We are a small filament-printing workshop that builds flying models to order, one customer at a time. Our customers film in halls, gardens and homes, where an open propeller cuts skin, marks walls and breaks at the first touch. They need a small ducted quadcopter with a forward camera, delivered ready to fly. They fly it by sight and land it hard, often on one side.

Customers bring their own packs, and change them in the field without tools. When they break a corner they want to fit a spare, with its motor, without soldering. The craft travels in a box and may lie in a hot parked car without its pack.

Our printer beds are 220 x 220 mm, and one person does all the assembly. We have no money for tooling.

| Need | Target or limit |
|---|---|
| Quantity | 50 a year |
| Overall size | at most 300 x 300 x 55 mm |
| Mass ready to fly, without payload | aim 325 g, limit 410 g |
| Payload | 25 g |
| Pack to be taken | 14.8 V, 650 mAh, 74 x 31 x 18 mm, 72 g, XT60 plug |
| Hover | 0.07 h (4.2 min) at 105 W |
| Thrust borne at each rotor | 2.9 N |
| Landing load | 30 N upward on the outermost rim of any one duct |
| Camera to be taken | 14 mm wide, M2 screws in its sides |
| Storage heat | 70 °C |
| Setting up | by USB-C, with the craft closed |
| Cost of parts and material | at most 250 dollars |

## Design

The pack sets the energy: 14.8 V x 0.65 Ah = 9.6 Wh. Hovering at 105 W for 0.07 h takes 7.4 Wh, about three quarters of it. The landing sets the structure. 30 N on a far rim is ten times one rotor's thrust, and it acts on a longer lever.

**Four ducts inside 300 mm**

Propeller size comes first. At equal thrust the ideal hover power goes with one over the diameter. A 51 mm propeller would need 74/51 = 1.45 times the power of a 74 mm one, or about 152 W and 10.7 Wh, which the pack doesn't hold. A 102 mm propeller saves power, but its ducts would be about 122 mm across. On a 178 mm rotor square they fill the whole 300 mm, and the ducts gain about a third in mass. I take 74 mm, three blades, in a 78 mm bore. That leaves 2 mm at the tips, because each ring is held at one place and gives in a bump. With a 94 mm outside diameter on the 178 mm square, the craft is 272 mm each way.

A one-piece frame doesn't fit a 220 mm bed, and one broken duct would scrap it. A cut carbon plate is stiffer, but still needs separate ducts and a trade we don't have. So I make four pods, each a duct, an arm and a motor, on a two-shell fuselage. Moulds are out: even 5,000 dollars of them adds 100 dollars to each of the first year's 50 craft. Everything structural is printed in ASA. PLA softens at about 60 °C, below the hot car; ASA holds to about 95 °C and stands sunlight.

**Making the ring light**

A solid ring with this section is about 63,400 mm³, or 68 g, so four would weigh 272 g. I draw it as two 0.8 mm skins round four hollow chambers with gabled roofs. At the blades' height the bore's wall is 2.4 mm thick. A 0.29 g blade that breaks off at 35,000 rpm meets it at about 31 m/s square to the wall, with 0.14 J. By estimate its tip punches through 0.8 mm with 0.04 J, but needs 0.35 J for 2.4 mm. The duct prints upright without support, and I estimate 101 g for all four. A 32 degree block stays undivided up to z 23.6, where the arm is screwed on.

The motor sits in a 31 mm cup on one strut, 8 mm wide. A 5.2 mm tunnel takes its three 1.4 mm leads side by side. The weakest place is the window in the tunnel's roof. Counting only the two 1.4 mm side walls over 10.3 mm of height, 2.9 N x 38 mm gives about 2.2 MPa. The cup's floor is a cross under the motor's feet, open to the wash between.

The motor is a bought 1404 outrunner, 3800 rpm a volt, driving directly. With payload, each rotor must lift 0.41 kg x 9.81 / 4 = 1.01 N. I expect 2.2 N at 35,000 rpm with 0.02 N m. Torque follows thrust, so hover needs about 0.02 x 1.01 / 2.2 = 0.009 N m, against 0.012 rated. Two 1.5 x 4 x 2 ball bearings carry the shaft, and a clip takes the thrust.

**Getting 30 N past the joints**

From the load to the duct's near wall is 93 mm, so the joint sees 2.8 N m. In a flat 6 mm arm, two M2 screws would work 2.7 mm below its top edge and share over 1,000 N. I don't trust inserts in a print with that. So a keel runs under the arm, making it 13 mm deep, and an M2.5 screw and nut sit 12 mm below the top. That screw takes about 2,790 / 12 = 233 N. A spigot locates the duct, and the two M2 screws hold it against the arm. They slant 8 degrees, so a straight driver passes over the far rim.

At the fuselage each arm ends in a 23.6 mm wide tongue with three M2.5 screws. The rear arms are the harder case: the load lies 99 mm to the side of the tongue. Twist alone puts 30 x 99 / 16.4 = 181 N on one of the two screws at the wall. With bending added I estimate 200 to 300 N on the worst insert. That it holds isn't shown: a pull test in a printed post must come before release, and a longer insert in a deeper post if it fails. Webs under the tongues and two spars across the hull carry this on. The battery tray is clamped on all four tongues by the same twelve screws, so tray, hull floor and spars close to a box.

Arms print on their top faces, keel up, which lays the layers along the bending. The hull prints on its belly and the canopy on its rim, both with supports. The tray prints flat.

**Pack above, boards below**

Slung under the belly, the pack would meet the ground first or push the fuselage up by 18 mm. I lay it on the tray, over the boards. It sits between two stops, 2 mm forward of the middle, which offsets part of the tail's weight. The fuse alone draws the balance back by 6 x 55 / 384 = 0.9 mm, for which the rear rotors carry about 1% more. For a nose-first bump I take 120 N on a stop, about 170 times the pack's weight. The canopy lifts off three pairs of magnets, so a pack change needs no tools.

A bought four-in-one speed controller costs less and takes less wiring than four single ones. It stands on silicone grommets on a 20 mm hole square, with the flight board above. I make that board 41 mm wide so that its USB-C socket comes within 11 mm of the hull's right side. On a centred 32 mm board it would lie some 22 mm in, and a plug with a shorter body than that would vanish in the port, out of the fingers' grip. The flight board holds the total current to 32 A, or 8 A a motor; each channel is good for 20 A.

**Leads and the order of work**

Motor leads run through the strut, along an open groove in the keel, and up through a fork in the tongue to a keyed MR30 plug on the tray. The XT60 socket stands free in the tail, with finger room round the plug. Below it a 60 A fuse, 10 x 38 mm, is soldered into the red lead and lies in a saddle on the hull's floor. The camera's lead hangs in a loop so that the camera can tilt.

Inserts and magnets go into the hull first, then camera, transmitter and receiver. The camera's screws come in through the front arm notches, so they must precede the arms. The controller follows with its fuse, power and motor sockets already soldered, then the flight board. Each pod is built on the bench and laid into its notch; tray and twelve screws close the frame. Propellers go on before the pack is plugged in. To change a pod, one snips a tie, parts a plug, takes out three screws and draws the tongue from under the tray.

**Against the targets**

- Size: met, 272 x 272 x about 48 mm. The longest print is 176 mm, so all fit the bed.
- Mass: aim missed; limit of 410 g kept as drawn, but not yet shown with the landing sections. Prints 178, motors and propellers 43, boards, camera, connectors, fuse and strap 45, fasteners 34, wire 12, pack 72: 384 g. With every print filled solid it would be about 404 g. Reaching 325 g would take a third out of the prints, which the landing needs. Will you accept 384 g, and a little more for the landing sections?
- Payload: to be tested. Expected full thrust is 8.8 N against 4.0 N loaded. It must ride on the roof, since the belly clears the floor by only 4 mm.
- Hover time and power: to be tested; the energy suffices if 105 W holds.
- Thrust of 2.9 N: met, 2.2 MPa in the strut, where ASA bears 15 even across its layers; every joint beyond sees less than a tenth of the landing load.
- Landing: missed. I estimate up to 21 MPa, where ASA bears about 35 along its layers but only 15 across. Where that peak crosses the layers, they part; there the section must grow until it sees at most 10, since the 21 is only an estimate; that adds mass. I have still to work out where the peak crosses them and how far each section grows within the 410 g. Then the landing is to be tested.
- Pack: met at its nominal size, 74.6 mm between stops and 31.6 mm between rails; changed without tools. How much do your customers' packs vary? Beyond 0.6 mm, stops and rails must move apart.
- Camera: met, 14.1 mm between its cheeks. Tilted past about 20 degrees, it sees the lintel.
- Spare corner without soldering: met, by the pod's own MR30 plug and three screws.
- USB-C with the craft closed: met, through a 13.4 x 7.4 mm port; the standard's largest plug is 12.35 x 6.5 mm.
- 70 °C: met by the printed material; the assembled craft is to be tested.
- Quantity: met. 50 x 178 g is 8.9 kg of prints a year, about 890 hours on one printer at 10 g an hour. Your one assembler has about a week for each craft.
- Cost: not costed; the parts list must be priced against the 250 dollars before release. Printing without tools, one duct shape for all corners and the single controller serve it.

The weak spots are known. The frame is softer than carbon, with a first twist near 60 Hz by estimate, so it wants a soft control tune. A side bump of about 50 N closes the tip gap. The blades could then shatter beside someone. The 2.4 mm wall at their height is sized by estimate to stop a blade that breaks at full speed, and a trial behind a screen must show that no piece gets out. From above and below, fingers can still reach the blades. The model has no grilles; do you want them, at a cost in mass and thrust? The pack's stops are near their limit at 120 N; I have to work out the stress across the layers at their roots, and thicken them if it's too high. Pulling the XT60 is the isolation. A blown fuse drops the craft, but a short drops it anyway and can start a fire, so the fuse in the red lead is sized to blow only on a short. If the 32 A limit fails, a fresh pack gives 41 A, about two thirds of the fuse's 60 A. The pack's own lead and plug lie before the fuse and aren't guarded by it.

The stronger landing sections aren't in the model that follows. I hold its release for them, for the stops' stress, the pull test, the blade trial and the pricing, and for your answers on mass, packs and grilles.

design.py (build123d, millimetres) builds the pieces and their assembly, and ends with product, the parts list, where each made piece names the folder of its shop programs. Its other words: bodies: what moves as one, the first standing still; joins: how the copies of a body hold; joints: a tree, each at 0 in the pose drawn; cables: drawn only; order: each copy with the way it comes from, and how far; show: about six seconds of the product at work; in_place: wound, tied or threaded where it sits; yearly: how many are made in a year; spec: the ratings, loads, sizes and flows of such a product; drives: what moves each axis; tools: tool points with their payload; balances: it walks, flies, swims or balances. Part 1 of 2:

FILE: design.py
"""Ducted quadcopter: four printed ducts on four flat arms round a faceted two-shell fuselage.

The nose points to -y, so the craft's left side is +x. The ducts stand on the floor.
"""

import functools
import math

from build123d import *


# ---- Layout
ROTOR = 89  # half the side of the rotor square
FRONT_STRUT, REAR_STRUT = 153, 233  # headings of the left struts, from rotor to arm
FIT = 0.3  # clearance, a side, on printed faces
LEAD_IN = 0.4
TIGHT = 0.02

# ---- Duct, with its strut along +x
DUCT_D, DUCT_BORE, DUCT_H = 94, 78, 30
RIM_OUT, CREST_R, RIM_IN = 28.4, 43.8, 27  # the crowned rim: height outside, radius of its crest, height at the bore
DUCT_EDGE = 0.6
SKIN, SOLE, CHAMBERS, BREATHER_D = 0.8, 0.6, 4, 2  # ring and cup are hollow
GUARD_T, GUARD_Z = 2.4, (17.5, 24.5)  # between these heights the bore's wall is thick, to stop a broken blade
SOLID_ARC, SOLID_H, CUP_ARC = 32, 23.6, 44  # but for the blocks that carry arm and strut
RIDGE_R, RIDGE_W, GABLE = 43.6, 2, 38  # each chamber's roof rises at this angle to a short bridge
CUP_D, CUP_BORE, CUP_H, CUP_FLOOR, CUP_EDGE = 31, 20.5, 13.2, 6.4, 1
SPOKE_W = 7  # the cup's floor is a cross under the motor's feet, and open to the wash between them
STRUT_W, STRUT_H, STRUT_KEEL = 8, 12.8, 2.5
WAY_W = 5.2  # every way for the motor leads takes three side by side
STRUT_FLOOR, STRUT_ROOF = 2.6, 1.2
WINDOW = (31.5, 38)  # from, to along the strut
WAY_OUT = (9.4, 13)  # the leads leave the wall straight, between these heights
THREADING_D, THREADING_ROOM = 4.4, (40.2, 43)  # behind the middle hole a hook reaches the leads
DUCT_SCREW_Y, DUCT_SCREW_Z, DUCT_SCREW_GRIP = 6, 19.3, 5
DUCT_SCREW_TOE = 7  # the pair is 14 apart at the bore and closes in, to keep its inserts clear of the arm's edge
DUCT_SCREW_TILT = 8  # a straight driver passes over the far rim
KEEL_SCREW_AT = (46.4, 7.5, 10)  # on the trailing side, 12 under the arm's top; one duct serves left and right arms, so a spare hole stays open
KEEL_NUT_DEEP, KEEL_HOLE_DEEP = 3.2, 7.1
PILOT_H = 1  # the motor's foot is centred in a recess
MOTOR_SCREW_SEAT, LAYER = 3, 0.2
RELIEF_D, RELIEF_DEEP = 4.4, 1  # under the shaft's end

# ---- Arms (left side, in plan): the leading edge from hull to duct, the trailing edge back
ARM_Z, ARM_T, ARM_EDGE = 16, 6, 1.6
FRONT_EDGES = ([(19, -63.6), (26, -62.9), (31.5, -65), (36, -70), (39.6, -75.4), (42, -79)],
               [(54.6, -55.8), (49.7, -45.8), (44.2, -33), (41.2, -23), (39.9, -17.5)])
REAR_EDGES = ([(39.8, 0), (41.2, 5), (44.8, 9.8), (52.5, 17), (65, 27.7), (81.4, 41.6)],
              [(46.8, 65.8), (46.7, 59), (46, 52), (43.3, 44.5), (39.2, 38.2)])
FRONT_POCKET = [(40.3, -27), (40.3, -40.5), (35.5, -46), (52, -54.5), (47, -45)]  # in the underside, beside the keel
REAR_POCKET = [(40.3, 8), (77.5, 40.8), (67, 44.7), (44.3, 21), (40.3, 21)]
POCKET_SKIN, POCKET_R = 1.2, 0.8
SPIGOT_W, SPIGOT_R = 6, 44.5  # locates the duct
KEEL_Z, KEEL_W, KEEL_END = 9, 8.8, (-12.8, 4.4)  # a keel under each arm takes its bending: underside, width in the hull, sides at the duct
LUG_Z, LUG_T, LUG_POCKET = 6.2, 5, 17  # the keel ends in a lug for its screw
TONGUE_W, TONGUE_L, FORK_X = 23.6, 21, 7.5  # the tongue forks, and the leads rise between its prongs
FRONT_TONGUE, REAR_TONGUE = 14.5, 12.2  # along the hull's wall from its shoulders
WALL_SCREWS, INNER_SCREW = [(5.5, -8.2), (5.5, 8.2)], (17, 8.2)  # thrust and landings pull on the pair at the wall, a push from above on the third
ARM_INSERT_R = 47.2  # from the rotor's axis

# ---- Fuselage: half the outline at the seam (nose, front shoulder, rear shoulder, tail root, tail tip)
OUTLINE = [(11.7, -71.5), (38.8, -38.5), (38.8, 38.5), (23, 58.3), (11.7, 104.7)]
SEAM, KNEE = ARM_Z + ARM_T, 33.7  # above the knee every facet leans in at 45 degrees
ROOF = [(-73, 35.5), (-60, 40.4), (-47, 43.1), (-34, 44.9), (0, 47.5), (26, 48.3), (52, 47.2)]  # y, z
TAIL_TOP, NOSE_R = 35.7, 3
WALL = 0.8
NOSE_W, NOSE_SILL, NOSE_LINTEL, NOSE_JAMB = 15, 14.5, 28, 3.5
HULL_STEP = 0.2  # the hull stands this far inside the canopy
CHINE, BELLY = 19.5, 4
HULL_LINES = [  # the belly sweeps from the first outline to the last, drawn toward the two between
    (CHINE, [*OUTLINE[:2], (38.8, -10), *OUTLINE[2:]]),
    (12, [*OUTLINE[:2], (38.8, -10), (37.5, 38), (17.5, 56), (6, 98)]),
    (8, [(11, -61), (38, -37), (38.8, -10), (25, 36), (13, 52), (5.5, 80)]),
    (BELLY, [(9, -53), (32, -34), (35, -13), (22, 33), (10, 45), (5, 54)])]
HULL_CORNERS = [2.5, 2, 18, 2, 2, 1.5]
SIDE_HOLE_D, SIDE_HOLE_Y, SIDE_HOLE_Z = 4, -7.5, 17.6
LIP_T, LIP_H, LIP_LEAD = 1.7, 2.4, 0.9  # its lead-in catches a canopy that is set down 1.2 aside
CATCHES = [(33, -29.5, 0), (-33, -29.5, 180), (0, 98.8, 90)]  # place, and heading to the wall: three pairs of magnets, 6 N each, hold the canopy
CATCH_D, CATCH_T, CATCH_POST_D, CATCH_POST_H = 6, 2, 8.8, 3.2
WEB_T = 1.6  # of the webs under the tongues and the spars between them
VENT_W, VENT_L, VENT_PITCH, VENT_ROWS = 2.5, 10, 6, (-22, 0)
CHEEK_T, CHEEK_Y, CHEEK_TOP = 2.4, (-65.5, -54.5), 26
FLOOR = BELLY + WALL

# ---- Fasteners; the screws have a nylon locking patch, since liquid locker crazes ASA and PC
M2_CLEAR, M2_BORE, M25_CLEAR = 2.4, 4.3, 2.9
M2_INSERT, DUCT_INSERT, M25_INSERT = (3, 3), (3, 5), (3.5, 5)  # hole, length
INSERT_SPARE = 1.2
M2_WASHER, M25_WASHER = (2.2, 5, 0.3), (2.7, 6, 0.5)  # ISO 7089: bore, outside, thickness
NUT_AF, NUT_T = 5, 2  # ISO 4032 M2.5
POST_D, ARM_POST_D = 6.4, 7.2

# ---- Motor 1404 and its propeller
BELL_D, BELL_RING, MOTOR_H, MOTOR_BASE_D, MOTOR_BASE_T = 18.2, 0.7, 11.4, 15.7, 2.5
STATOR_D, STATOR_H, STATOR_Z, TEETH, MAGNETS, AIR_GAP = 14, 4, 5.7, 9, 12, 0.25
TUBE_D, TUBE_H = 5.6, 8.4
BEARING_D, BEARING_W = 4, 2
BEARING_Z = (0.9, TUBE_H - BEARING_W)
SHAFT_D, STUD, PROP_SEAT_D, BELL_TOP = 1.5, 5, 8, 2.5
MOTOR_PCD, PROP_PCD = 9, 5  # standard faces: 4 x M2 on 9, and the T-mount's 2 x M2 on 5
LEAD_EXIT = (6.8, 1.6)  # radius, height
PROP_D, PROP_PITCH, BLADES = 74, 51, 3  # 2 mm clear of the bore, since the ring is held at one place and gives in a bump
HUB_D, HUB_H, BLADE_Z, BLADE_STEEPEST = 9.6, 6, 3, 26
BLADE = [(3.6, 5.5, 1.8), (10, 9.5, 1.4), (18, 12.5, 1.1), (26, 12, 0.9), (33, 8.5, 0.8), (PROP_D / 2 - 0.1, 3.5, 0.6)]  # radius, chord, thickness

# ---- Board stack on the standard 20 x 20 M2 pattern
STACK, STACK_Z, BOARD_T, BOARD_HOLE, BOARD_R = 20, 9, 1.6, 3, 3
GROMMET_D, GROMMET_FLANGE = 4.6, 1.9  # as squeezed by the stack's screws
GROMMET_H = BOARD_T + 2 * GROMMET_FLANGE
ESC_SIDE, ESC_Z = 32, STACK_Z + GROMMET_FLANGE
PAD_AT, PAD_T, PHASE_PADS, POWER_PAD_X = 14.3, 0.1, (7.5, 10.5, 13.5), 3.6  # motor pads on the front and side edges, the pack's at the rear
FC_X, FC_Y, FC_Z = (-27, 14), (-20, 14), ESC_Z + GROMMET_H
FC_SOCKETS = {  # ways, the middle of the mouth, and the heading in which the lead leaves
    "controller": (8, (FC_X[0] + 1, 1), 180),
    "camera": (3, (-4.3, FC_Y[0] + 1), 270),
    "transmitter": (4, (3.7, FC_Y[0] + 1), 270),
    "receiver": (4, (0, FC_Y[1] - 1), 90)}
USB_W, USB_H, USB_L, USB_SHELL = 8.94, 3.16, 7.35, 0.3  # USB-C, under the board
USB_AT = (FC_X[0] - 0.9, -10.5, FC_Z - USB_H / 2)  # the middle of its mouth
USB_PORT = (13.4, 7.4)  # passes the standard's largest plug, 12.35 x 6.5
SH_PITCH, SH_DEEP, SH_H, SH_NOSE, SH_GRIP = 1, 4.25, 2.9, 3, 2  # JST SH, side entry
CAP_D, CAP_L, CAP_Y, CAP_Z, CAP_LEADS, SADDLE_T = 6.3, 11, 18, 9, 2.5, 1.3

# ---- Camera, video transmitter, receiver
CAMERA_W, CAMERA_L, CAMERA_Y, CAMERA_Z, CAMERA_SCREW_Z = 14, 9, -58, 19.6, 22.2  # it tilts up to 30 degrees about its screws
LENS_D, LENS_L = 9.5, 6.5
CHEEK_X = CAMERA_W / 2 + 0.05
TAPE_T, MODULE_T, MODULE_PITCH = 1, 1, 1.6
VTX_SIZE, VTX_Y, VTX_PADS = (13, 15), -36.7, 6
AERIAL_AT, AERIAL_D = (2, -6.2), 2.6
RX_SIZE, RX_AT, RX_SHELF, RX_PADS = (10, 11), (-12, 42), 11, -4

# ---- Pack, tray and plugs
PACK_W, PACK_L, PACK_H, PACK_R, PACK_Y = 31, 74, 18, 3, -2
TRAY_T, RAIL_T, RAIL_H = 1.2, 1.6, 3
DECK = SEAM + TRAY_T
WING = [(0, -19.5), (31, -19.5), (31, 5.5), (21, 5.5), (21, 18), (0, 18)]  # it carries the motor plugs; before and behind it their leads go down, and the boot button lies open
TRAY_WINDOWS_Y, TRAY_WINDOW_D = (-24, 22), 18
TRAY_PEGS, PEG_D, PEG_POST_D = [(-13.5, 33), (13.5, 33)], 2.4, 4.4
STOP_T, STOP_H, GUSSET_L, BUTTRESS_X = 2.4, 7, 14, 7  # the pack lies between two stops, which set the balance and take a crash
GRIP_PAD = (28, 66, 1)
PACK_Z = DECK + GRIP_PAD[2]
STRAP_W, STRAP_T = 12, 1
XT_SECTION, XT_L, XT_NOSE, XT_GRIP, XT_CUP, XT_PITCH = (15.6, 8.1), 16, 7.5, 14, 4, 7.2  # XT60
XT_FLANGE, XT_HOLES = (32, 12, 3), 25
XT_AT = (0, 71, 29.5)  # the mating face; it stands free in the tail, with a finger's room on both sides of the plug
FUSE_D, FUSE_L, FUSE_AT = 10.3, 38, (2.9, 55.3, 14.9)  # AGU, in the red lead; it lies low, clear of the black lead and the tray
MR_SECTION, MR_L, MR_NOSE, MR_GRIP, MR_PITCH = (5, 11), 12, 5, 10, 3.5  # MR30, on edge
MR_AT = {-1: (28.5, -9), 1: (23.5, -5)}  # the mating faces of the front and the rear motor
MR_Z = DECK + MR_SECTION[1] / 2
TIE_W, TIE_T, TIE_HEAD, TIE_Y = 2.5, 1, (4.5, 4.5, 3), -7
XH_SIZE, XH_PITCH, XH_X = (13.2, 7.5, 4.1), 2.5, -10  # JST XH balance plug
XH_CAP, XH_DEEP = (14.9, 7, 6.1), 5.5  # its header
XH_AT = (XH_X, PACK_Y + PACK_L / 2 + 2 * FIT + STOP_T + XH_CAP[2] / 2, DECK + XH_CAP[1] - XH_DEEP + XH_SIZE[1] / 2)

# ---- Wires
POWER_WIRE, PHASE_WIRE, SIGNAL_WIRE, BALANCE_WIRE = 3, 1.4, 0.8, 1.2  # silicone: 16, 24, 30 and 26 AWG
BEND = 3.2  # radius, in diameters
CAMERA_SLACK, CAMERA_LEAD_Z = (-34.5, 9.5), CAMERA_Z - 2  # y, z: the camera's lead hangs in a loop behind the front spar, so that the camera can tilt
PAD_Z = ESC_Z + BOARD_T + PAD_T

ON_FLOOR = (Align.CENTER, Align.CENTER, Align.MIN)
HANGING = (Align.CENTER, Align.CENTER, Align.MAX)
CORNERS = [(1, -1), (-1, -1), (-1, 1), (1, 1)]  # front left, front right, rear right, rear left
STACK_HOLES = [(sx * STACK / 2, sy * STACK / 2) for sx, sy in CORNERS]
MOTOR_HOLES = [(sx * MOTOR_PCD / math.sqrt(8), sy * MOTOR_PCD / math.sqrt(8)) for sx, sy in CORNERS]
PROP_HOLES = [(-PROP_PCD / 2, 0), (PROP_PCD / 2, 0)]


# ======== Places and outlines


def heading(x, y, angle, side=1, z=0):
    """A place on the left side with +x along angle, or its counterpart on the right."""
    return Location((side * x, y, z), (0, 0, angle if side > 0 else 180 - angle))


def duct_place(side, end):
    return heading(ROTOR, end * ROTOR, FRONT_STRUT if end < 0 else REAR_STRUT, side)


def tongue_place(side, end):
    """Where an arm's tongue passes the fuselage's outline, with +x pointing in."""
    nose, front, rear = map(Vector, OUTLINE[:3])
    along = ((front - nose) if end < 0 else (rear - front)).normalized()
    at = front - along * FRONT_TONGUE if end < 0 else rear - along * REAR_TONGUE
    return heading(at.X, at.Y, math.degrees(math.atan2(along.X, -along.Y)), side)


def duct_screw_places(duct):
    """The mouths of an arm's two inserts, with +z pointing into the duct."""
    return [duct * Location((ARM_INSERT_R, k * DUCT_SCREW_Y, DUCT_SCREW_Z), (0, 0, -k * DUCT_SCREW_TOE)) * Rot(0, DUCT_SCREW_TILT - 90, 0) for k in (-1, 1)]


def keel_screw_place(duct, side):
    """Where the keel's screw enters the duct's wall, with +z pointing out of it."""
    x, y, z = KEEL_SCREW_AT
    return duct * Location((x, -side * y, z), (0, 90 + DUCT_SCREW_TILT, 0))


def point(place, *at):
    return (place * Pos(*at)).position


def plan_point(place, x, y):
    return tuple(point(place, x, y))[:2]


def tongue_holes(screws):
    """Those screws of all four tongues, in plan."""
    return [(side * x, y) for side, end in CORNERS for x, y in (plan_point(tongue_place(1, end), *at) for at in screws)]


def keel_side(end, at_duct, at_tongue):
    """A line along a left keel, from inside the duct's wall, round the mitred bend outside the hull, to the tongue's end."""
    duct, tongue = duct_place(1, end), tongue_place(1, end)
    wall = math.sqrt((DUCT_D / 2) ** 2 - at_duct**2)
    turn = (tongue.position - point(duct, DUCT_D / 2, 0, 0)).get_angle(tongue.x_axis.direction)
    bend = -1 - (at_tongue + KEEL_W / 2) * math.tan(math.radians(turn / 2))
    return [plan_point(duct, SPIGOT_R - 1, at_duct), plan_point(duct, wall + 1, at_duct), plan_point(tongue, bend, at_tongue), plan_point(tongue, TONGUE_L, at_tongue)]


def power_screw_places():
    """The mouths of the two inserts behind the power socket's flange, with +z pointing forward."""
    return [Location((side * XT_HOLES / 2, XT_AT[1] + XT_FLANGE[2], XT_AT[2]), (90, 0, 0)) for side in (1, -1)]


def both_sides(half):
    return [*half, *((-x, y) for x, y in reversed(half))]


def inset(points, by):
    """A polygon with its sides moved in, all alike or each by its own amount."""
    by = by if isinstance(by, list) else [by] * len(points)
    corners, moved = [Vector(p) for p in points], []
    for i, corner in enumerate(corners):
        a, b = (corner - corners[i - 1]).normalized(), (corners[(i + 1) % len(corners)] - corner).normalized()
        turn = a.cross(b).Z
        moved.append(corner + ((b * by[i - 1] - a * by[i]) / turn if abs(turn) > 1e-6 else Vector(-a.Y, a.X) * by[i]))
    return [(p.X, p.Y) for p in moved]


def waterline(half, z, by):
    """A level section of the hull, with eased corners."""
    corners = [Vector(x, y, z) for x, y in inset(both_sides(half), by)]
    eases = [*HULL_CORNERS, *reversed(HULL_CORNERS)]
    bends = [(c + (corners[i - 1] - c).normalized() * eases[i], c, c + (corners[(i + 1) % len(corners)] - c).normalized() * eases[i]) for i, c in enumerate(corners)]
    return Face(Wire([edge for i, bend in enumerate(bends) for edge in (Edge.make_line(bends[i - 1][2], bend[0]), Edge.make_bezier(*bend))]))


def hull_form(wall=0):
    """The hull as a solid; with a wall, the room inside it."""
    sections = []
    for t in (0, 0.2, 0.4, 0.6, 0.8, 1):
        shares = [math.comb(3, k) * t**k * (1 - t) ** (3 - k) for k in range(4)]
        half = [tuple(sum(s * line[i][k] for s, (_, line) in zip(shares, HULL_LINES)) for k in (0, 1)) for i in range(len(HULL_CORNERS))]
        rise = wall if t == 1 else min(wall, SOLE)  # on the slopes, rise and inset together make the wall
        sections.append(waterline(half, rise + sum(s * z for s, (z, _) in zip(shares, HULL_LINES)), HULL_STEP + wall))
    with BuildPart() as form:
        loft(sections)
        extrude(sections[0], SEAM - CHINE, dir=(0, 0, 1))
    return form.part


def canopy_form(wall=0):
    """The canopy as a solid: what its facets, its plan and its roof line have in common."""
    plan, tail, top = both_sides(OUTLINE), OUTLINE[-1][1], max(z for _, z in ROOF) + 0.5
    with BuildPart() as form:
        for z, tail_end in ((SEAM, -25), (top, 25)):  # the tail's end has no facet
            lean = z - KNEE + wall * math.sqrt(2)
            with BuildSketch(Plane.XY.offset(z)):
                Polygon(*inset(plan, [lean] * 4 + [tail_end] + [lean] * 5), align=None)
        loft(ruled=True)
        with BuildSketch(Plane.XY.offset(SEAM)) as rim:
            Polygon(*inset(plan, wall), align=None)
            fillet(rim.vertices().group_by(Axis.Y)[0], NOSE_R - wall)
        extrude(amount=top - SEAM, mode=Mode.INTERSECT)
        with BuildSketch(Plane.YZ):
            with BuildLine():
                roof = Spline([(y, z - wall) for y, z in ROOF])
                Polyline(roof @ 1, (tail, TAIL_TOP - wall), (tail + 1, 0), (ROOF[0][0], 0), roof @ 0)
            make_face()
        extrude(amount=ROTOR, both=True, mode=Mode.INTERSECT)
    return form.part


def insert_hole(size):
    """The blind hole for a heat-set insert, with its lead-in, down from z = 0."""
    d, length = size
    with BuildPart(mode=Mode.PRIVATE) as hole:
        Cylinder(d / 2, length + INSERT_SPARE, align=HANGING)
        chamfer(hole.edges().group_by(Axis.Z)[0], INSERT_SPARE / 2)
        Cone(d / 2, d / 2 + 0.3, 0.3, align=HANGING)
        Cylinder(d / 2 + 0.3, 1, align=ON_FLOOR)
    return hole.part


def magnet_pocket():
    """The seat for a magnet, with its lead-in and a well for spare glue, down from z = 0"""
    with BuildPart(mode=Mode.PRIVATE) as pocket:
        Cylinder(CATCH_D / 2 + FIT, CATCH_T, align=HANGING)
        Cone(CATCH_D / 2 + FIT, CATCH_D / 2 + 2 * FIT, FIT, align=HANGING)
        Cylinder(CATCH_D / 3, CATCH_T + LEAD_IN, align=HANGING)
    return pocket.part


def catch_bosses(way):
    """The magnets' bosses, above (1) or below (-1) the seam; each leans into the wall at 45 degrees"""
    with BuildPart(mode=Mode.PRIVATE) as bosses:
        for x, y, angle in CATCHES:
            place = heading(x, y, angle, z=SEAM)
            with BuildSketch(Plane(place)) as foot:
                with Locations((CATCH_POST_D / 2, 0)):
                    SlotCenterToCenter(CATCH_POST_D, CATCH_POST_D)
            extrude(amount=CATCH_POST_H, dir=(0, 0, way))
            extrude(Pos(0, 0, way * CATCH_POST_H) * foot.sketch, 2 * CATCH_POST_D, dir=place.x_axis.direction + Vector(0, 0, way))
    return bosses.part


CAMERA_HOLES = [Location((side * (CHEEK_X + CHEEK_T), CAMERA_Y, CAMERA_SCREW_Z), (0, side * 90, 0)) for side in (1, -1)]
ARM_HOLES = tongue_holes([*WALL_SCREWS, INNER_SCREW])
SPAR_ENDS = [plan_point(tongue_place(1, -1), *INNER_SCREW), plan_point(tongue_place(1, 1), *WALL_SCREWS[0])]


# ======== Printed pieces


def gabled(inside, outside, ridge, top):
    """The section of a chamber that prints without support, standing on the duct's sole."""
    walls, knees, slope = (outside - SKIN, inside + SKIN), (ridge + RIDGE_W / 2, ridge - RIDGE_W / 2), math.tan(math.radians(GABLE))
    eaves = [(wall, top - abs(wall - knee) * slope) for wall, knee in zip(walls, knees)]
    return [(walls[0], SOLE), eaves[0], *((knee, top) for knee in knees), eaves[1], (walls[1], SOLE)]


def make_duct():
    middle, pitch, pilot = (DUCT_D + DUCT_BORE) / 4, (360 - SOLID_ARC) / CHAMBERS, MOTOR_BASE_D / 2 + FIT
    cup_middle = (CUP_D + CUP_BORE) / 4
    with BuildPart() as chambers:  # ribs between them, and a breather under each
        with BuildSketch(Plane.XZ.rotated((0, 0, SOLID_ARC / 2))):
            Polygon(*gabled(DUCT_BORE / 2, DUCT_D / 2, RIDGE_R, DUCT_H - SKIN), align=None)
        revolve(axis=Axis.Z)
        with BuildSketch(Plane.XZ.rotated((0, 0, -SOLID_ARC / 2))):
            Rectangle(DUCT_D, SOLID_H, align=Align.MIN)
        revolve(axis=Axis.Z, revolution_arc=SOLID_ARC, mode=Mode.SUBTRACT)
        with BuildSketch(Plane.XZ):  # the guard at the blades' height, sloped below so that it prints without support
            Polygon((DUCT_BORE / 2, GUARD_Z[0] - GUARD_T), (DUCT_BORE / 2 + GUARD_T, GUARD_Z[0]), (DUCT_BORE / 2 + GUARD_T, GUARD_Z[1]), (DUCT_BORE / 2, GUARD_Z[1]), align=None)
        revolve(axis=Axis.Z, mode=Mode.SUBTRACT)
        with PolarLocations(middle, CHAMBERS - 1, SOLID_ARC / 2 + pitch, (CHAMBERS - 1) * pitch):
            Box(DUCT_D - DUCT_BORE, SKIN, DUCT_H, align=ON_FLOOR, mode=Mode.SUBTRACT)
        with PolarLocations(middle, CHAMBERS, (SOLID_ARC + pitch) / 2, CHAMBERS * pitch):
            Cylinder(BREATHER_D / 2, 2 * SKIN, align=ON_FLOOR)
        with BuildSketch(Plane.XZ.rotated((0, 0, CUP_ARC / 2))):
            Polygon(*gabled(CUP_BORE / 2, CUP_D / 2, cup_middle, CUP_H - SOLE), align=None)
        revolve(axis=Axis.Z, revolution_arc=360 - CUP_ARC)
        with Locations((-cup_middle, 0)):
            Cylinder(BREATHER_D / 2, 2 * SKIN, align=ON_FLOOR)
    with BuildPart() as duct:
        with BuildSketch(Plane.XZ) as ring:
            with BuildLine():
                rim = ThreePointArc((DUCT_D / 2, RIM_OUT), (CREST_R, DUCT_H), (DUCT_BORE / 2, RIM_IN))
                Polyline(rim @ 1, (DUCT_BORE / 2, 0), (DUCT_D / 2, 0), rim @ 0)
            make_face()
            chamfer(ring.vertices().group_by(Axis.Y)[0].sort_by(Axis.X)[-1], DUCT_EDGE)
        revolve(axis=Axis.Z)
        with BuildSketch(Plane.XZ) as cup:
            Rectangle(CUP_D / 2, CUP_H, align=Align.MIN)
            with Locations((0, CUP_FLOOR + PILOT_H)):
                Rectangle(CUP_BORE / 2, CUP_H, align=Align.MIN, mode=Mode.SUBTRACT)
            with Locations((0, CUP_FLOOR)):
                Polygon((0, 0), (pilot, 0), (pilot, PILOT_H - LEAD_IN), (pilot + LEAD_IN, PILOT_H), (0, PILOT_H), align=None, mode=Mode.SUBTRACT)
            fillet(cup.vertices().group_by(Axis.Y)[-1], CUP_EDGE)
            chamfer(cup.vertices().group_by(Axis.Y)[0].sort_by(Axis.X)[-1], DUCT_EDGE)
        revolve(axis=Axis.Z)
        add(chambers.part, mode=Mode.SUBTRACT)
        with BuildSketch(Plane.YZ.offset(cup_middle)) as strut:
            Rectangle(STRUT_W, STRUT_H, align=(Align.CENTER, Align.MIN))
            chamfer(strut.vertices().group_by(Axis.Y)[0], STRUT_KEEL)
        extrude(amount=middle - cup_middle)

        # the leads' way: a tunnel through strut and wall, and the window in its roof
        roof, (out_low, out_high) = STRUT_H - STRUT_ROOF, WAY_OUT
        with BuildSketch(Plane.XZ):
            Polygon((0, CUP_FLOOR), (CUP_BORE / 2 - 2, CUP_FLOOR), (CUP_BORE / 2 - 2, STRUT_FLOOR), (WINDOW[0], STRUT_FLOOR), (DUCT_D / 2, out_low), (DUCT_D / 2, out_high),
                    (THREADING_ROOM[1], out_high), (THREADING_ROOM[1], DUCT_SCREW_Z + THREADING_D / 2 + FIT), (THREADING_ROOM[0], DUCT_SCREW_Z + THREADING_D / 2 + FIT), (THREADING_ROOM[0], roof), (0, roof), align=None)
            with Locations((WINDOW[0], roof)):
                Rectangle(WINDOW[1] - WINDOW[0], STRUT_ROOF, align=Align.MIN)
        extrude(amount=WAY_W / 2, both=True, mode=Mode.SUBTRACT)

        # pocket for the arm's spigot, flared at its mouth
        half = SPIGOT_W / 2 + FIT
        with BuildSketch(Plane.XY.offset(ARM_Z - LAYER)):
            side = [(SPIGOT_R - FIT, half), (DUCT_D / 2 - 2 * LEAD_IN, half), (DUCT_D / 2, half + 2 * LEAD_IN)]
            Polygon(*((x, -y) for x, y in side), *reversed(side), align=None)
        extrude(amount=ARM_T + 2 * LAYER, mode=Mode.SUBTRACT)

        # in the bore: two sunk screws, and between them the hole over the leads
        with Locations(*[place * Pos(0, 0, DUCT_SCREW_GRIP) for place in duct_screw_places(Location())]):
            Cylinder(M2_BORE / 2, DUCT_SCREW_GRIP + 1, align=ON_FLOOR, mode=Mode.SUBTRACT)
            Cylinder(M2_CLEAR / 2, DUCT_SCREW_GRIP + 1, align=HANGING, mode=Mode.SUBTRACT)
        with BuildSketch(Plane.YZ.offset(sum(THREADING_ROOM) / 2)):
            with Locations((0, DUCT_SCREW_Z)):
                Circle(THREADING_D / 2)
        extrude(amount=-THREADING_D, mode=Mode.SUBTRACT)

        # the keel screw's hole, and the slot in which its nut is pushed up from below
        for side in (1, -1):
            screw = keel_screw_place(Location(), side)
            with Locations(screw * Pos(0, 0, 1)):
                Cylinder(M25_CLEAR / 2, KEEL_HOLE_DEEP + 1, align=HANGING, mode=Mode.SUBTRACT)
            with BuildSketch(Plane(screw * Pos(0, 0, -KEEL_NUT_DEEP))):
                RegularPolygon((NUT_AF + FIT) / 2, 6, major_radius=False)
                Rectangle(KEEL_SCREW_AT[2] + 2, NUT_AF + FIT, align=(Align.MIN, Align.CENTER))
            extrude(amount=-NUT_T - FIT, mode=Mode.SUBTRACT)

        # the motor's seat: each counterbore is roofed by two crossed bridges, so that it prints flat
        with BuildSketch():
            Circle(CUP_BORE / 2)
            for angle in (45, 135):
                Rectangle(CUP_D, SPOKE_W, rotation=angle, mode=Mode.SUBTRACT)
        extrude(amount=CUP_FLOOR + PILOT_H, mode=Mode.SUBTRACT)
        bore = M2_WASHER[1] + LEAD_IN
        with Locations(*[Location((x, y, 0), (180, 0, 0)) for x, y in MOTOR_HOLES]):
            CounterBoreHole(M2_CLEAR / 2, bore / 2, MOTOR_SCREW_SEAT, CUP_FLOOR)
        for layer, long in enumerate((M2_WASHER[1] - LEAD_IN, M2_CLEAR + 0.1)):
            with BuildSketch(Plane.XY.offset(MOTOR_SCREW_SEAT + layer * LAYER)):
                with PolarLocations(MOTOR_PCD / 2, 4, 45):
                    Rectangle(long, M2_CLEAR + 0.1)
            extrude(amount=LAYER, mode=Mode.SUBTRACT)
        with Locations((0, 0, CUP_FLOOR)):
            Hole(RELIEF_D / 2, RELIEF_DEEP)
    return duct.part


@functools.cache
def left_arm(end):
    """A left arm where it lies in plan, the underside of its plate on z = 0."""
    lead, trail = FRONT_EDGES if end < 0 else REAR_EDGES
    corner = (trail[0][0], lead[-1][1]) if end < 0 else (lead[-1][0], trail[0][1])
    duct, tongue = duct_place(1, end), tongue_place(1, end)
    lowered = Pos(0, 0, -ARM_Z) * duct
    with BuildPart() as keel:
        with BuildSketch():
            Polygon(*keel_side(end, KEEL_END[0], -KEEL_W / 2), *reversed(keel_side(end, KEEL_END[1], KEEL_W / 2)), align=None)
        extrude(amount=ARM_Z - KEEL_Z, dir=(0, 0, -1))
        with BuildSketch(Plane(keel_screw_place(lowered, 1))):
            Circle(KEEL_SCREW_AT[2] - LUG_Z)
        extrude(amount=LUG_T, both=True)
        with BuildSketch(Plane.XY.offset(WAY_OUT[1] - ARM_Z)):  # the leads lie in an open groove
            Polygon(*keel_side(end, -WAY_W / 2, -WAY_W / 2), *reversed(keel_side(end, WAY_W / 2, WAY_W / 2)), align=None)
        extrude(amount=ARM_Z, dir=(0, 0, -1), mode=Mode.SUBTRACT)
        if end < 0:  # under the front arm's hollow edge, the groove's leading lip tapers toward the duct
            tip, root = (Vector(*at, KEEL_Z - ARM_Z) for at in keel_side(end, KEEL_END[1], KEEL_W / 2)[1:3])
            with BuildSketch(Plane(root, tip - root, (tip - root).cross(Vector(0, 0, 1)))):
                long, rise = (tip - root).length, WAY_OUT[1] - KEEL_Z - 1
                Polygon((0, 0), (long + LUG_T, 0), (long + LUG_T, rise), (long / 2, rise), align=None)
            extrude(amount=KEEL_W / 2, both=True, mode=Mode.SUBTRACT)
        with Locations(duct):
            Cylinder(DUCT_D / 2, 2 * ARM_Z, mode=Mode.SUBTRACT)
        with Locations(keel_screw_place(lowered, 1) * Pos(0, 0, LUG_T)):
            Cylinder(M25_WASHER[1] / 2 + FIT, LUG_POCKET, align=ON_FLOOR, mode=Mode.SUBTRACT)
            Cylinder(M25_CLEAR / 2, 2 * LUG_T, align=HANGING, mode=Mode.SUBTRACT)
    with BuildPart() as arm:
        with BuildSketch():
            with BuildLine():
                Spline(lead)
                Polyline(lead[-1], corner, trail[0])  # the tips run blunt into duct and hull
                Spline(trail)
                Polyline(trail[-1], (0, trail[-1][1]), (0, lead[0][1] + (end < 0) * TONGUE_L), lead[0])
            make_face()
        extrude(amount=ARM_T)
        fillet(arm.edges().group_by(Axis.Z)[-1].filter_by(GeomType.BSPLINE), ARM_EDGE)
        with BuildSketch():
            with Locations(duct):
                Circle(DUCT_D / 2)
            Polygon(*inset(both_sides(OUTLINE), HULL_STEP / 2), align=None)
        extrude(amount=ARM_T, mode=Mode.SUBTRACT)
        with BuildSketch() as pocket:
            Polygon(*(FRONT_POCKET if end < 0 else REAR_POCKET), align=None)
            fillet(pocket.vertices(), POCKET_R)
        extrude(amount=ARM_T - POCKET_SKIN, dir=(0, 0, 1), mode=Mode.SUBTRACT)

        with BuildSketch(Plane(tongue)) as root:  # tongue
            Rectangle(TONGUE_L, TONGUE_W, align=(Align.MIN, Align.CENTER))
            fillet(root.vertices().group_by(Axis.X)[-1].sort_by(Axis.Y)[-1], ARM_POST_D / 2)
            with Locations((WALL_SCREWS[0][0] + ARM_POST_D / 2, -KEEL_W / 2 - FIT - WEB_T)):  # the trailing prong only bears on its web
                RectangleRounded(TONGUE_L, TONGUE_W, ARM_POST_D / 2, align=(Align.MIN, Align.MAX), mode=Mode.SUBTRACT)
            with Locations(*WALL_SCREWS, INNER_SCREW):
                Circle(M25_CLEAR / 2, mode=Mode.SUBTRACT)
        extrude(amount=ARM_T)
        add(keel.part)
        with Locations(tongue * Pos(FORK_X, 0)):
            Box(TONGUE_L, WAY_W, 2 * ARM_Z, align=(Align.MIN, Align.CENTER, Align.CENTER), mode=Mode.SUBTRACT)
        with BuildSketch(Plane(duct)) as spigot:
            with Locations((SPIGOT_R, 0)):
                Rectangle(DUCT_D / 2 - SPIGOT_R + 1, SPIGOT_W, align=(Align.MIN, Align.CENTER))
            chamfer(spigot.vertices().group_by(Axis.X)[0], LEAD_IN)
        extrude(amount=ARM_T)
        with Locations(*duct_screw_places(lowered)):
            add(insert_hole(DUCT_INSERT), mode=Mode.SUBTRACT)
    return arm.part


def make_front_left_arm():
    return left_arm(-1)


def make_rear_left_arm():
    return left_arm(1)


def make_front_right_arm():
    return mirror(left_arm(-1), Plane.YZ)


def make_rear_right_arm():
    return mirror(left_arm(1), Plane.YZ)


def make_canopy():
    nose = OUTLINE[0][1]
    with BuildPart() as room:
        add(canopy_form(WALL))
        add(catch_bosses(1), mode=Mode.SUBTRACT)
        with BuildSketch(Plane.XY.offset(SEAM)):  # the opening's jambs
            with Locations((0, nose)):
                Rectangle(2 * NOSE_W, 2 * NOSE_JAMB)
        extrude(amount=SEAM + KNEE, mode=Mode.SUBTRACT)
    with BuildPart() as canopy:
        add(canopy_form())
        add(room.part, mode=Mode.SUBTRACT)
        with BuildSketch(Plane.XZ.offset(-nose)) as opening:
            Rectangle(NOSE_W, NOSE_LINTEL, align=(Align.CENTER, Align.MIN))
            fillet(opening.vertices().group_by(Axis.Y)[-1], 1)
        extrude(amount=NOSE_JAMB + 1, both=True, mode=Mode.SUBTRACT)
        with BuildSketch(Plane.YZ):  # the lintel is bevelled inside, for the lens to tilt up
            with Locations((nose + WALL, NOSE_LINTEL)):
                Polygon((-1, -1), (NOSE_JAMB, -1), (NOSE_JAMB, NOSE_JAMB), align=None)
        extrude(amount=NOSE_W / 2 - 1, both=True, mode=Mode.SUBTRACT)
        with Locations(*[Location((x, y, SEAM), (180, 0, 0)) for x, y, _ in CATCHES]):
            add(magnet_pocket(), mode=Mode.SUBTRACT)
    return canopy.part


def make_hull():
    nose, plan = OUTLINE[0][1], both_sides(OUTLINE)
    tongues = [tongue_place(*corner) for corner in CORNERS]
    lip_out, lip_in, slot = WALL + FIT, WALL + FIT + LIP_T, KEEL_W / 2 + FIT
    with BuildPart() as uprights:  # the camera's cheeks
        with BuildSketch(Plane.YZ.offset(CHEEK_X)) as cheek:
            with Locations((CHEEK_Y[0], BELLY)):
                Rectangle(CHEEK_Y[1] - CHEEK_Y[0], CHEEK_TOP - BELLY, align=Align.MIN)
            fillet(cheek.vertices().group_by(Axis.Y)[-1], 3)
        extrude(amount=CHEEK_T)
        with BuildSketch(Plane(power_screw_places()[0])):
            Circle(ARM_POST_D / 2)
            Rectangle(ARM_POST_D, XT_AT[2], align=(Align.CENTER, Align.MAX))
        extrude(amount=-M25_INSERT[1] - INSERT_SPARE - WALL)
        mirror(about=Plane.YZ)
    with BuildPart() as room:  # the room inside, less all that stands in it
        add(hull_form(WALL))
        for z, by in ((SEAM - lip_in, 0), (SEAM, lip_in)):  # the rim thickens at 45 degrees to carry the lip
            with BuildSketch(Plane.XY.offset(z)):
                Polygon(*inset(plan, by), align=None)
        above = loft(ruled=True, mode=Mode.PRIVATE)
        with BuildSketch():
            Polygon(*plan, align=None)
        add(above + extrude(amount=SEAM - lip_in, mode=Mode.PRIVATE), mode=Mode.INTERSECT)
        add(uprights.part, mode=Mode.SUBTRACT)
        add(catch_bosses(-1), mode=Mode.SUBTRACT)
        with BuildSketch():  # jambs; two posts under the tray
            with Locations((0, nose)):
                Rectangle(2 * NOSE_W, 2 * NOSE_JAMB)
            with Locations(*TRAY_PEGS):
                Circle(PEG_POST_D / 2)
        extrude(amount=SEAM, mode=Mode.SUBTRACT)
        with BuildSketch():  # under each tongue three posts and two webs, and a spar across between each pair of arms
            with Locations(*tongue_holes([INNER_SCREW])):
                Circle(ARM_POST_D / 2)
            with Locations(*tongues):
                with Locations(*[(0, y) for _, y in WALL_SCREWS]):
                    SlotCenterToCenter(2 * WALL_SCREWS[0][0], ARM_POST_D)
                with GridLocations(0, 2 * slot + WEB_T - FIT, 1, 2):
                    Rectangle(2 * TONGUE_L, WEB_T + FIT)
            for x, y in SPAR_ENDS:
                with Locations((0, y)):
                    Rectangle(2 * x, WEB_T)
        extrude(amount=ARM_Z, mode=Mode.SUBTRACT)
        with Locations(*STACK_HOLES):
            Cylinder(POST_D / 2, STACK_Z, align=ON_FLOOR, mode=Mode.SUBTRACT)
        with Locations(RX_AT):  # the receiver's shelf
            Box(*RX_SIZE, RX_SHELF, align=ON_FLOOR, mode=Mode.SUBTRACT)
        with Locations((0, CAP_Y + CAP_L / 2)):  # the capacitor's saddle
            Box(CAP_D + 2 * SADDLE_T, CAP_L / 2, CAP_Z - 0.5, align=ON_FLOOR, mode=Mode.SUBTRACT)
        with Locations(FUSE_AT[:2]):  # the fuse's saddle
            Box(FUSE_D, FUSE_L / 5, FUSE_AT[2] - 3, align=ON_FLOOR, mode=Mode.SUBTRACT)
    with BuildPart() as lip:  # locates the canopy
        with BuildSketch(Plane.XY.offset(SEAM)):
            Polygon(*inset(plan, lip_out), align=None)
        extrude(amount=LIP_H)
        chamfer(lip.edges().group_by(Axis.Z)[-1], LIP_LEAD)
        with BuildSketch(Plane.XY.offset(SEAM)):
            Polygon(*inset(plan, lip_in), align=None)
            with Locations((0, nose)):
                Rectangle(ROTOR, 2 * (NOSE_JAMB + 1))
            with Locations(*[heading(*catch) for catch in CATCHES]):
                Rectangle(2 * CATCH_POST_D, CATCH_POST_D + 2 * (FIT + LIP_LEAD))
        extrude(amount=LIP_H, mode=Mode.SUBTRACT)
    with BuildPart() as boss:  # where the bilge is too shallow for an insert, its post stands proud under the arm
        Cylinder(ARM_POST_D / 2 - 0.2, ARM_Z - KEEL_Z, align=ON_FLOOR)
        chamfer(boss.edges().group_by(Axis.Z)[0], 1)
    with BuildPart() as hull:
        add(hull_form())
        with Locations(*[(x, y, KEEL_Z) for x, y in tongue_holes(WALL_SCREWS)]):
            add(boss.part)
        add(room.part, mode=Mode.SUBTRACT)
        add(lip.part)
        add(split(uprights.part, Plane.XY.offset(SEAM), mode=Mode.PRIVATE))
        with Locations(*[(x, y, DECK - LEAD_IN) for x, y in TRAY_PEGS]):  # pegs locate the tray
            Cylinder(PEG_D / 2, TRAY_T - LEAD_IN, align=HANGING)
            Cone(PEG_D / 2, PEG_D / 2 - LEAD_IN, LEAD_IN, align=ON_FLOOR)

        with BuildSketch(Plane.XZ.offset(-nose)) as opening:
            with Locations((0, NOSE_SILL)):
                Rectangle(NOSE_W, NOSE_LINTEL, align=(Align.CENTER, Align.MIN))
            fillet(opening.vertices().group_by(Axis.Y)[0], 1)
        extrude(amount=NOSE_JAMB + 1, both=True, mode=Mode.SUBTRACT)
        with BuildSketch(Plane.YZ.offset(-OUTLINE[1][0])):  # port for the USB plug, on the right
            with Locations(USB_AT[1:]):
                RectangleRounded(*USB_PORT, 2)
        extrude(amount=lip_in + 1, mode=Mode.SUBTRACT)
        with Locations(Location((OUTLINE[1][0], SIDE_HOLE_Y, SIDE_HOLE_Z), (0, 90, 0))):  # air for the boards comes in between the arms
            Cylinder(SIDE_HOLE_D / 2, 2 * lip_in + 2, mode=Mode.SUBTRACT)
        with BuildSketch():  # and leaves by the belly
            with Locations(*[(0, y) for y in VENT_ROWS]):
                with GridLocations(VENT_PITCH, 0, 5, 1):
                    SlotOverall(VENT_L, VENT_W, rotation=90)
        extrude(amount=FLOOR + 1, mode=Mode.SUBTRACT)

        half = TONGUE_W / 2 + FIT  # notches for tongue and keel, flared at the top
        notch = [(slot, KEEL_Z - FIT), (slot, ARM_Z - LEAD_IN), (slot + LEAD_IN, ARM_Z), (half, ARM_Z), (half, SEAM), (half + LIP_H / 2, SEAM + LIP_H)]
        for tongue in tongues:
            with BuildSketch(Plane(tongue * Plane.YZ.offset(-1).location)):
                Polygon(*both_sides(notch), align=None)
            extrude(amount=TONGUE_L + 1 + FIT, mode=Mode.SUBTRACT)
        with Locations(*[(x, y, ARM_Z) for x, y in ARM_HOLES], *power_screw_places()):
            add(insert_hole(M25_INSERT), mode=Mode.SUBTRACT)
        with Locations(*[(x, y, STACK_Z) for x, y in STACK_HOLES]):
            add(insert_hole(M2_INSERT), mode=Mode.SUBTRACT)
        with Locations(*[(x, y, SEAM) for x, y, _ in CATCHES]):
            add(magnet_pocket(), mode=Mode.SUBTRACT)
        with Locations(*CAMERA_HOLES):  # screw and driver come in through the front notches, before the arms
            Cylinder(M2_CLEAR / 2, CHEEK_T, align=HANGING, mode=Mode.SUBTRACT)
            Cylinder(M2_BORE / 2, TONGUE_L, align=ON_FLOOR, mode=Mode.SUBTRACT)
        with Locations(Location((0, CAP_Y + CAP_L / 2, CAP_Z), (90, 0, 0))):
            Cylinder(CAP_D / 2 + 0.1, CAP_L / 2, mode=Mode.SUBTRACT)
        with Locations(Location(FUSE_AT, (90, 0, 0))):
            Cylinder(FUSE_D / 2 + 0.1, FUSE_L / 2, mode=Mode.SUBTRACT)
    return hull.part


def make_battery_tray():
    """Carries the pack and, clamped on all four tongues, closes the hull to a box; no lead is threaded through it"""
    inner, slot = PACK_W / 2 + FIT, (STRAP_T + 2 * FIT, STRAP_W + 1)
    half, reach = inner + RAIL_T, PACK_L / 2 + FIT + STOP_T
    nose_x, nose_y = SPAR_ENDS[0]
    with BuildPart() as tray:
        with BuildSketch():
            with Locations((0, PACK_Y)):
                Rectangle(half, 2 * reach, align=(Align.MIN, Align.CENTER))
            Polygon(*WING, align=None)
            with Locations((0, nose_y - ARM_POST_D / 2)):
                Rectangle(nose_x, -nose_y, align=Align.MIN)
            with Locations(*[tongue_place(1, end) for end in (-1, 1)]):  # an ear on each prong, and between them an open gap for the leads
                with Locations(*[(x + TONGUE_L / 2, y) for x, y in WALL_SCREWS]):
                    SlotCenterToCenter(TONGUE_L, ARM_POST_D)
                with Locations((FORK_X + 2, 0)):
                    Rectangle(TONGUE_L, TONGUE_W - ARM_POST_D, align=(Align.MIN, Align.CENTER))
                    Circle(TONGUE_W / 2 - ARM_POST_D, mode=Mode.SUBTRACT)
            with Locations((PACK_W / 2 + slot[0] / 2, 0)):
                Rectangle(*slot, mode=Mode.SUBTRACT)
            with Locations((MR_AT[1][0] - MR_SECTION[0] / 2, TIE_Y)):
                Rectangle(TIE_T + 2 * FIT, TIE_W + 2 * FIT, align=(Align.MAX, Align.CENTER), mode=Mode.SUBTRACT)
            mirror(about=Plane.YZ)
            with Locations((XH_X, XH_AT[1] - FIT)):  # a tab for the balance plug's cap
                Rectangle(XH_CAP[0] - 1, XH_CAP[2] + 2 * FIT)
            with Locations(*[(0, y) for y in TRAY_WINDOWS_Y]):
                Circle(TRAY_WINDOW_D / 2, mode=Mode.SUBTRACT)
            with Locations(*STACK_HOLES):  # clear of the stack's screws
                Circle(GROMMET_D / 2 + FIT, mode=Mode.SUBTRACT)
            with Locations(*ARM_HOLES):
                Circle(M25_CLEAR / 2, mode=Mode.SUBTRACT)
            with Locations(*TRAY_PEGS):
                Circle(PEG_D / 2 + FIT, mode=Mode.SUBTRACT)
            with Locations((AERIAL_AT[0], VTX_Y + AERIAL_AT[1] - 1)):
                Circle(AERIAL_D / 2 + 1, mode=Mode.SUBTRACT)
        extrude(amount=TRAY_T)
        for end in (-1, 1):
            tip = PACK_Y + end * reach
            with BuildSketch(Plane.YZ) as stop:  # with a lead-in for the pack
                with Locations((tip - end * STOP_T / 2, TRAY_T)):
                    Rectangle(STOP_T, STOP_H, align=(Align.CENTER, Align.MIN))
                chamfer(stop.vertices().group_by(Axis.Y)[-1].sort_by(Axis.X)[-(end < 0)], LEAD_IN)
            extrude(amount=half, both=True)
            with BuildSketch(Plane.YZ.offset(inner), Plane.YZ.offset(-half)):  # each rail rises to a gusset at its stop
                rail = [(end * slot[1] / 2, 0), (tip, 0), (tip, STOP_H), (tip - end * STOP_T, STOP_H), (tip - end * GUSSET_L, RAIL_H), (end * slot[1] / 2, RAIL_H)]
                Polygon(*((y, TRAY_T + z) for y, z in rail[::end]), align=None)
            extrude(amount=RAIL_T)
        with BuildSketch(*[Plane.YZ.offset(side * BUTTRESS_X) for side in (1, -1)]):  # two buttresses lead a nose-first blow to the front spar's screws
            Polygon((nose_y - ARM_POST_D / 2, TRAY_T), (PACK_Y - reach, TRAY_T), (PACK_Y - reach, TRAY_T + STOP_H), (nose_y - ARM_POST_D / 2, TRAY_T + RAIL_T), align=None)
        extrude(amount=RAIL_T / 2, both=True)
    return tray.part


def make_flight_board():
    """Processor, motion sensor and regulators on four layers"""
    with BuildPart() as board:
        with BuildSketch():
            with Locations((FC_X[0], FC_Y[0])):
                RectangleRounded(FC_X[1] - FC_X[0], FC_Y[1] - FC_Y[0], BOARD_R, align=Align.MIN)
            with Locations(*STACK_HOLES):
                Circle(BOARD_HOLE / 2, mode=Mode.SUBTRACT)
        extrude(amount=BOARD_T)
    return board.part


# ======== Bought units


def make_motor_base():
    with BuildPart() as base:
        with BuildSketch():
            Circle(MOTOR_BASE_D / 2)
            with PolarLocations(MOTOR_BASE_D / 2, 4):
                Circle(3.2, mode=Mode.SUBTRACT)  # open between the four feet, for air and leads
            with Locations(*MOTOR_HOLES):
                Circle(1, mode=Mode.SUBTRACT)
        extrude(amount=MOTOR_BASE_T)
        Cylinder(TUBE_D / 2, TUBE_H, align=ON_FLOOR)
        Cylinder(BEARING_D / 2 - 0.4, TUBE_H, align=ON_FLOOR, mode=Mode.SUBTRACT)
        Cylinder(BEARING_D / 2, BEARING_Z[0] + BEARING_W, align=ON_FLOOR, mode=Mode.SUBTRACT)
        with Locations((0, 0, BEARING_Z[1])):
            Cylinder(BEARING_D / 2, BEARING_W, align=ON_FLOOR, mode=Mode.SUBTRACT)
    return base.part

def make_motor_stator():
    with BuildPart() as stator:
        with Locations((0, 0, STATOR_Z)):
            Cylinder(STATOR_D / 2, STATOR_H)
            Cylinder(STATOR_D / 2 - 0.6, STATOR_H, mode=Mode.SUBTRACT)
            with PolarLocations(STATOR_D / 2, TEETH, 180 / TEETH):
                Box(2, 1, STATOR_H, mode=Mode.SUBTRACT)  # slots between the pole shoes
            with PolarLocations(STATOR_D / 3, TEETH):
                Box(4, 1.2, STATOR_H)  # teeth
                Box(2.4, 2.4, STATOR_H + 1.6)  # coils
            Cylinder(TUBE_D / 2 + 0.5, STATOR_H)
            Cylinder(TUBE_D / 2, STATOR_H, mode=Mode.SUBTRACT)
        with Locations((LEAD_EXIT[0], 0, LEAD_EXIT[1] - 0.8)):
            Box(1.1, 4.4, 2.2, align=(Align.MAX, Align.CENTER, Align.MIN))  # where the three leads leave the winding
    return stator.part


def make_motor_bearing():
    with BuildPart() as bearing:
        Cylinder(BEARING_D / 2, BEARING_W, align=ON_FLOOR)
        Cylinder(SHAFT_D / 2 + 0.02, BEARING_W, align=ON_FLOOR, mode=Mode.SUBTRACT)
        for z in (0, BEARING_W):  # shields
            with BuildSketch(Plane.XY.offset(z)):
                Circle(BEARING_D / 2 - 0.35)
                Circle(SHAFT_D / 2 + 0.35, mode=Mode.SUBTRACT)
            extrude(amount=0.15, both=True, mode=Mode.SUBTRACT)
    return bearing.part


def make_motor_bell():
    skirt, spokes, ring_r = MOTOR_BASE_T + 0.7, MOTOR_H - BELL_TOP, BELL_D / 2 - BELL_RING
    with BuildPart() as bell:
        with BuildSketch(Plane.XY.offset(spokes)):
            Circle(BELL_D / 2)
            with PolarLocations(5.9, 6, 30):
                RectangleRounded(3, 3.6, 0.8, mode=Mode.SUBTRACT)  # air windows
        extrude(amount=1.5)
        chamfer(bell.edges().group_by(Axis.Z)[-1].sort_by(SortBy.LENGTH)[-1], 0.6)
        with BuildSketch(Plane.XY.offset(skirt)):
            Circle(BELL_D / 2)
            Circle(ring_r, mode=Mode.SUBTRACT)
        extrude(amount=spokes - skirt)
        with BuildSketch(Plane.XY.offset(STATOR_Z)):  # magnets
            Circle(ring_r)
            Circle(STATOR_D / 2 + AIR_GAP, mode=Mode.SUBTRACT)
            with PolarLocations(ring_r, MAGNETS):
                Rectangle(3, 0.7, mode=Mode.SUBTRACT)
        extrude(amount=STATOR_H / 2, both=True)
        with Locations((0, 0, MOTOR_H)):
            Cylinder(PROP_SEAT_D / 2, MOTOR_H - spokes, align=HANGING)
            Cylinder(1.1, MOTOR_H - TUBE_H - 0.05, align=HANGING)  # shoulder on the upper bearing
            with Locations(*PROP_HOLES):
                Hole(1, MOTOR_H - spokes)
        with Locations((0, 0, 0.3)):
            Cylinder(SHAFT_D / 2, MOTOR_H + STUD - 0.3, align=ON_FLOOR)
            Cylinder(1.3, BEARING_Z[0] - 0.35, align=ON_FLOOR)  # the clip that takes the thrust
        chamfer(bell.edges().group_by(Axis.Z)[-1], 0.15)
    return bell.part


@functools.cache
def make_anticlockwise_propeller():
    with BuildPart() as blade:
        for radius, chord, thick in BLADE:
            angle = min(math.degrees(math.atan(PROP_PITCH / (2 * math.pi * radius))), BLADE_STEEPEST)
            with BuildSketch(Plane(Location((radius, 0, BLADE_Z), (angle, 0, 0)) * Plane.YZ.location)):
                with BuildLine():
                    SagittaArc((-chord / 2, 0), (chord / 2, 0), 0.6 * thick)
                    SagittaArc((chord / 2, 0), (-chord / 2, 0), 0.4 * thick)
                make_face()
        loft()
    with BuildPart() as propeller:
        Cylinder(HUB_D / 2, HUB_H, align=ON_FLOOR)
        with PolarLocations(0, BLADES, 90):
            add(blade.part)
        Hole(SHAFT_D / 2)
        with Locations(*PROP_HOLES):
            Hole(1.05)
    return propeller.part


def make_clockwise_propeller():
    return mirror(make_anticlockwise_propeller(), Plane.YZ)


def make_speed_controller():
    with BuildPart() as esc:
        with BuildSketch():
            RectangleRounded(ESC_SIDE, ESC_SIDE, BOARD_R)
            with Locations(*STACK_HOLES):
                Circle(BOARD_HOLE / 2, mode=Mode.SUBTRACT)
        extrude(amount=BOARD_T)
        with GridLocations(3.7, 4.4, 4, 6):  # six transistors a motor
            Box(3.3, 3.3, 0.9, align=HANGING)
        with Locations((0, 0, BOARD_T)):
            with GridLocations(7, 6, 2, 4):  # a processor and a gate driver a motor
                Box(4, 4, 0.9, align=ON_FLOOR)
            with Locations((9.5, 0)):  # the one shunt, in the common supply
                Box(3.2, 6.3, 0.7, align=ON_FLOOR)
        with Locations((0, 0, BOARD_T / 2)):  # motor and battery pads, on both sides
            with Locations(*[(side * at, -PAD_AT) for side in (1, -1) for at in PHASE_PADS]):
                Box(2, 2.4, BOARD_T + 2 * PAD_T)
            with Locations(*[(side * PAD_AT, at) for side in (1, -1) for at in PHASE_PADS]):
                Box(2.4, 2, BOARD_T + 2 * PAD_T)
            with Locations((-POWER_PAD_X, PAD_AT - 0.3), (POWER_PAD_X, PAD_AT - 0.3)):
                Box(4.5, 3.6, BOARD_T + 2 * PAD_T)
    return esc.part


def make_grommet():
    with BuildPart() as grommet:
        Cylinder(BOARD_HOLE / 2, GROMMET_H, align=ON_FLOOR)
        with Locations((0, 0, 0), (0, 0, GROMMET_H - GROMMET_FLANGE)):
            Cylinder(GROMMET_D / 2, GROMMET_FLANGE, align=ON_FLOOR)
        Hole(1.05)
    return grommet.part


def make_capacitor():
    with BuildPart() as can:
        Cylinder(CAP_D / 2, CAP_L, align=ON_FLOOR)
        fillet(can.edges().filter_by(GeomType.CIRCLE), 0.4)
        with Locations((0, 0, 1.8)):
            Torus(CAP_D / 2 + 0.2, 0.5, mode=Mode.SUBTRACT)
    return can.part


def make_fuse():
    with BuildPart() as fuse:
        Cylinder(FUSE_D / 2, FUSE_L)
        fillet(fuse.edges().filter_by(GeomType.CIRCLE), 0.4)
    return fuse.part


def sh_nose(ways, more=0):
    """The keyed section in which a JST SH plug enters its socket."""
    with BuildSketch(Plane.YZ, mode=Mode.PRIVATE) as nose:
        with Locations((0, 0.4)):
            Rectangle(ways * SH_PITCH + 1 + 2 * more, SH_H - 0.8, align=(Align.CENTER, Align.MIN))
        chamfer(nose.vertices().group_by(Axis.Y)[0], 0.5)
    return nose.sketch


def make_signal_socket(ways):
    with BuildPart() as socket:
        Box(SH_DEEP, ways * SH_PITCH + 2, SH_H, align=(Align.MAX, Align.CENTER, Align.MIN))
        extrude(sh_nose(ways), -SH_NOSE, mode=Mode.SUBTRACT)
    return socket.part


def make_signal_plug(ways):
    with BuildPart() as plug:
        with Locations((0, 0, SH_H / 2)):
            Box(SH_GRIP, ways * SH_PITCH + 2, SH_H - 0.2, align=(Align.MIN, Align.CENTER, Align.CENTER))
        extrude(sh_nose(ways, TIGHT), -SH_NOSE)
    return plug.part


def make_usb_socket():
    with BuildPart() as socket:
        with BuildSketch(Plane.YZ):
            SlotOverall(USB_W, USB_H)
        extrude(amount=USB_L)
        with BuildSketch(Plane.YZ):  # the USB-C mouth, 8.34 x 2.56 and 6.2 deep
            SlotOverall(USB_W - 2 * USB_SHELL, USB_H - 2 * USB_SHELL)
        extrude(amount=6.2, mode=Mode.SUBTRACT)
        with Locations((USB_L, 0, 0)):
            Box(USB_L - 1.1, 6.7, 0.7, align=(Align.MAX, Align.CENTER, Align.CENTER))  # tongue
    return socket.part


def make_camera():
    with BuildPart() as camera:
        Box(CAMERA_W, CAMERA_L, CAMERA_W)
        fillet(camera.edges().filter_by(Axis.Y), 1.5)
        with BuildSketch(Plane.XZ.offset(CAMERA_L / 2)):
            Circle(4)  # M8 lens barrel
        extrude(amount=LENS_L / 2)
        with BuildSketch(Plane.XZ.offset((CAMERA_L + LENS_L) / 2)):
            Circle(LENS_D / 2)
        extrude(amount=LENS_L / 2)
        with Locations(Location((0, -CAMERA_L / 2 - LENS_L, 0), (90, 0, 0))):
            CounterSinkHole(2, LENS_D / 2 - 0.8, 1, 150)
        with Locations(*[Location((side * CAMERA_W / 2, 0, CAMERA_SCREW_Z - CAMERA_Z), (0, side * 90, 0)) for side in (1, -1)]):
            Hole(1, 4.5)
    return camera.part


def make_video_transmitter():
    with BuildPart() as vtx:
        Box(*VTX_SIZE, MODULE_T, align=ON_FLOOR)
        with Locations((0, 0, MODULE_T)):
            Box(VTX_SIZE[0] - 2, 8, 1.6, align=ON_FLOOR)  # shield
            with Locations(AERIAL_AT):
                Cylinder(AERIAL_D / 2, 8, align=ON_FLOOR)  # aerial: sleeve and quarter-wave whip
                Cylinder(0.6, 21, align=ON_FLOOR)
            with Locations((0, VTX_PADS)):
                with GridLocations(MODULE_PITCH, 0, 4, 1):
                    Box(1.1, 1.6, PAD_T, align=ON_FLOOR)
    return vtx.part


def make_receiver():
    with BuildPart() as receiver:
        Box(*RX_SIZE, MODULE_T, align=ON_FLOOR)
        with Locations((0, 0, MODULE_T)):
            with Locations((-2, 1.5)):
                Box(4, 4, 0.9, align=ON_FLOOR)
            with Locations((2.8, 2.5)):
                Box(3, 3, 4, align=ON_FLOOR)  # ceramic aerial
            with Locations((0, RX_PADS)):
                with GridLocations(MODULE_PITCH, 0, 4, 1):
                    Box(1.1, 1.6, PAD_T, align=ON_FLOOR)
    return receiver.part


def make_pad(width, length, thick):
    with BuildPart() as pad:
        with BuildSketch():
            RectangleRounded(width, length, 1)
        extrude(amount=thick)
    return pad.part


def make_battery():
    with BuildPart() as pack:
        Box(PACK_W, PACK_L, PACK_H, align=ON_FLOOR)
        fillet(pack.edges(), PACK_R)
    return pack.part


def make_battery_strap():
    high = PACK_Z + PACK_H - SEAM
    with BuildPart() as strap:
        with BuildSketch(Plane.XZ) as loop:
            for grow, mode in ((STRAP_T, Mode.ADD), (0, Mode.SUBTRACT)):
                with BuildSketch(mode=mode) as outline:
                    with Locations((0, high / 2)):
                        Rectangle(PACK_W + 2 * grow, high + 2 * grow)
                    fillet(outline.vertices().group_by(Axis.Y)[-1], PACK_R + grow)
            fillet(loop.vertices().group_by(Axis.Y)[0], STRAP_T)
            with Locations((0, high + STRAP_T)):  # the hooked end laps over
                Rectangle(PACK_W - 2 * PACK_R - 2, STRAP_T, align=(Align.CENTER, Align.MIN))
        extrude(amount=STRAP_W / 2, both=True)
    return strap.part


def keyed_section(size, less=0):
    """The section of an XT60 or MR30: one end round, one square."""
    with BuildSketch(Plane.XZ, mode=Mode.PRIVATE) as section:
        Rectangle(size[0] - 2 * less, size[1] - 2 * less)
        fillet(section.vertices().group_by(Axis.X if size[0] > size[1] else Axis.Y)[-1], min(size) / 2 - less - 0.4)
    return section.sketch
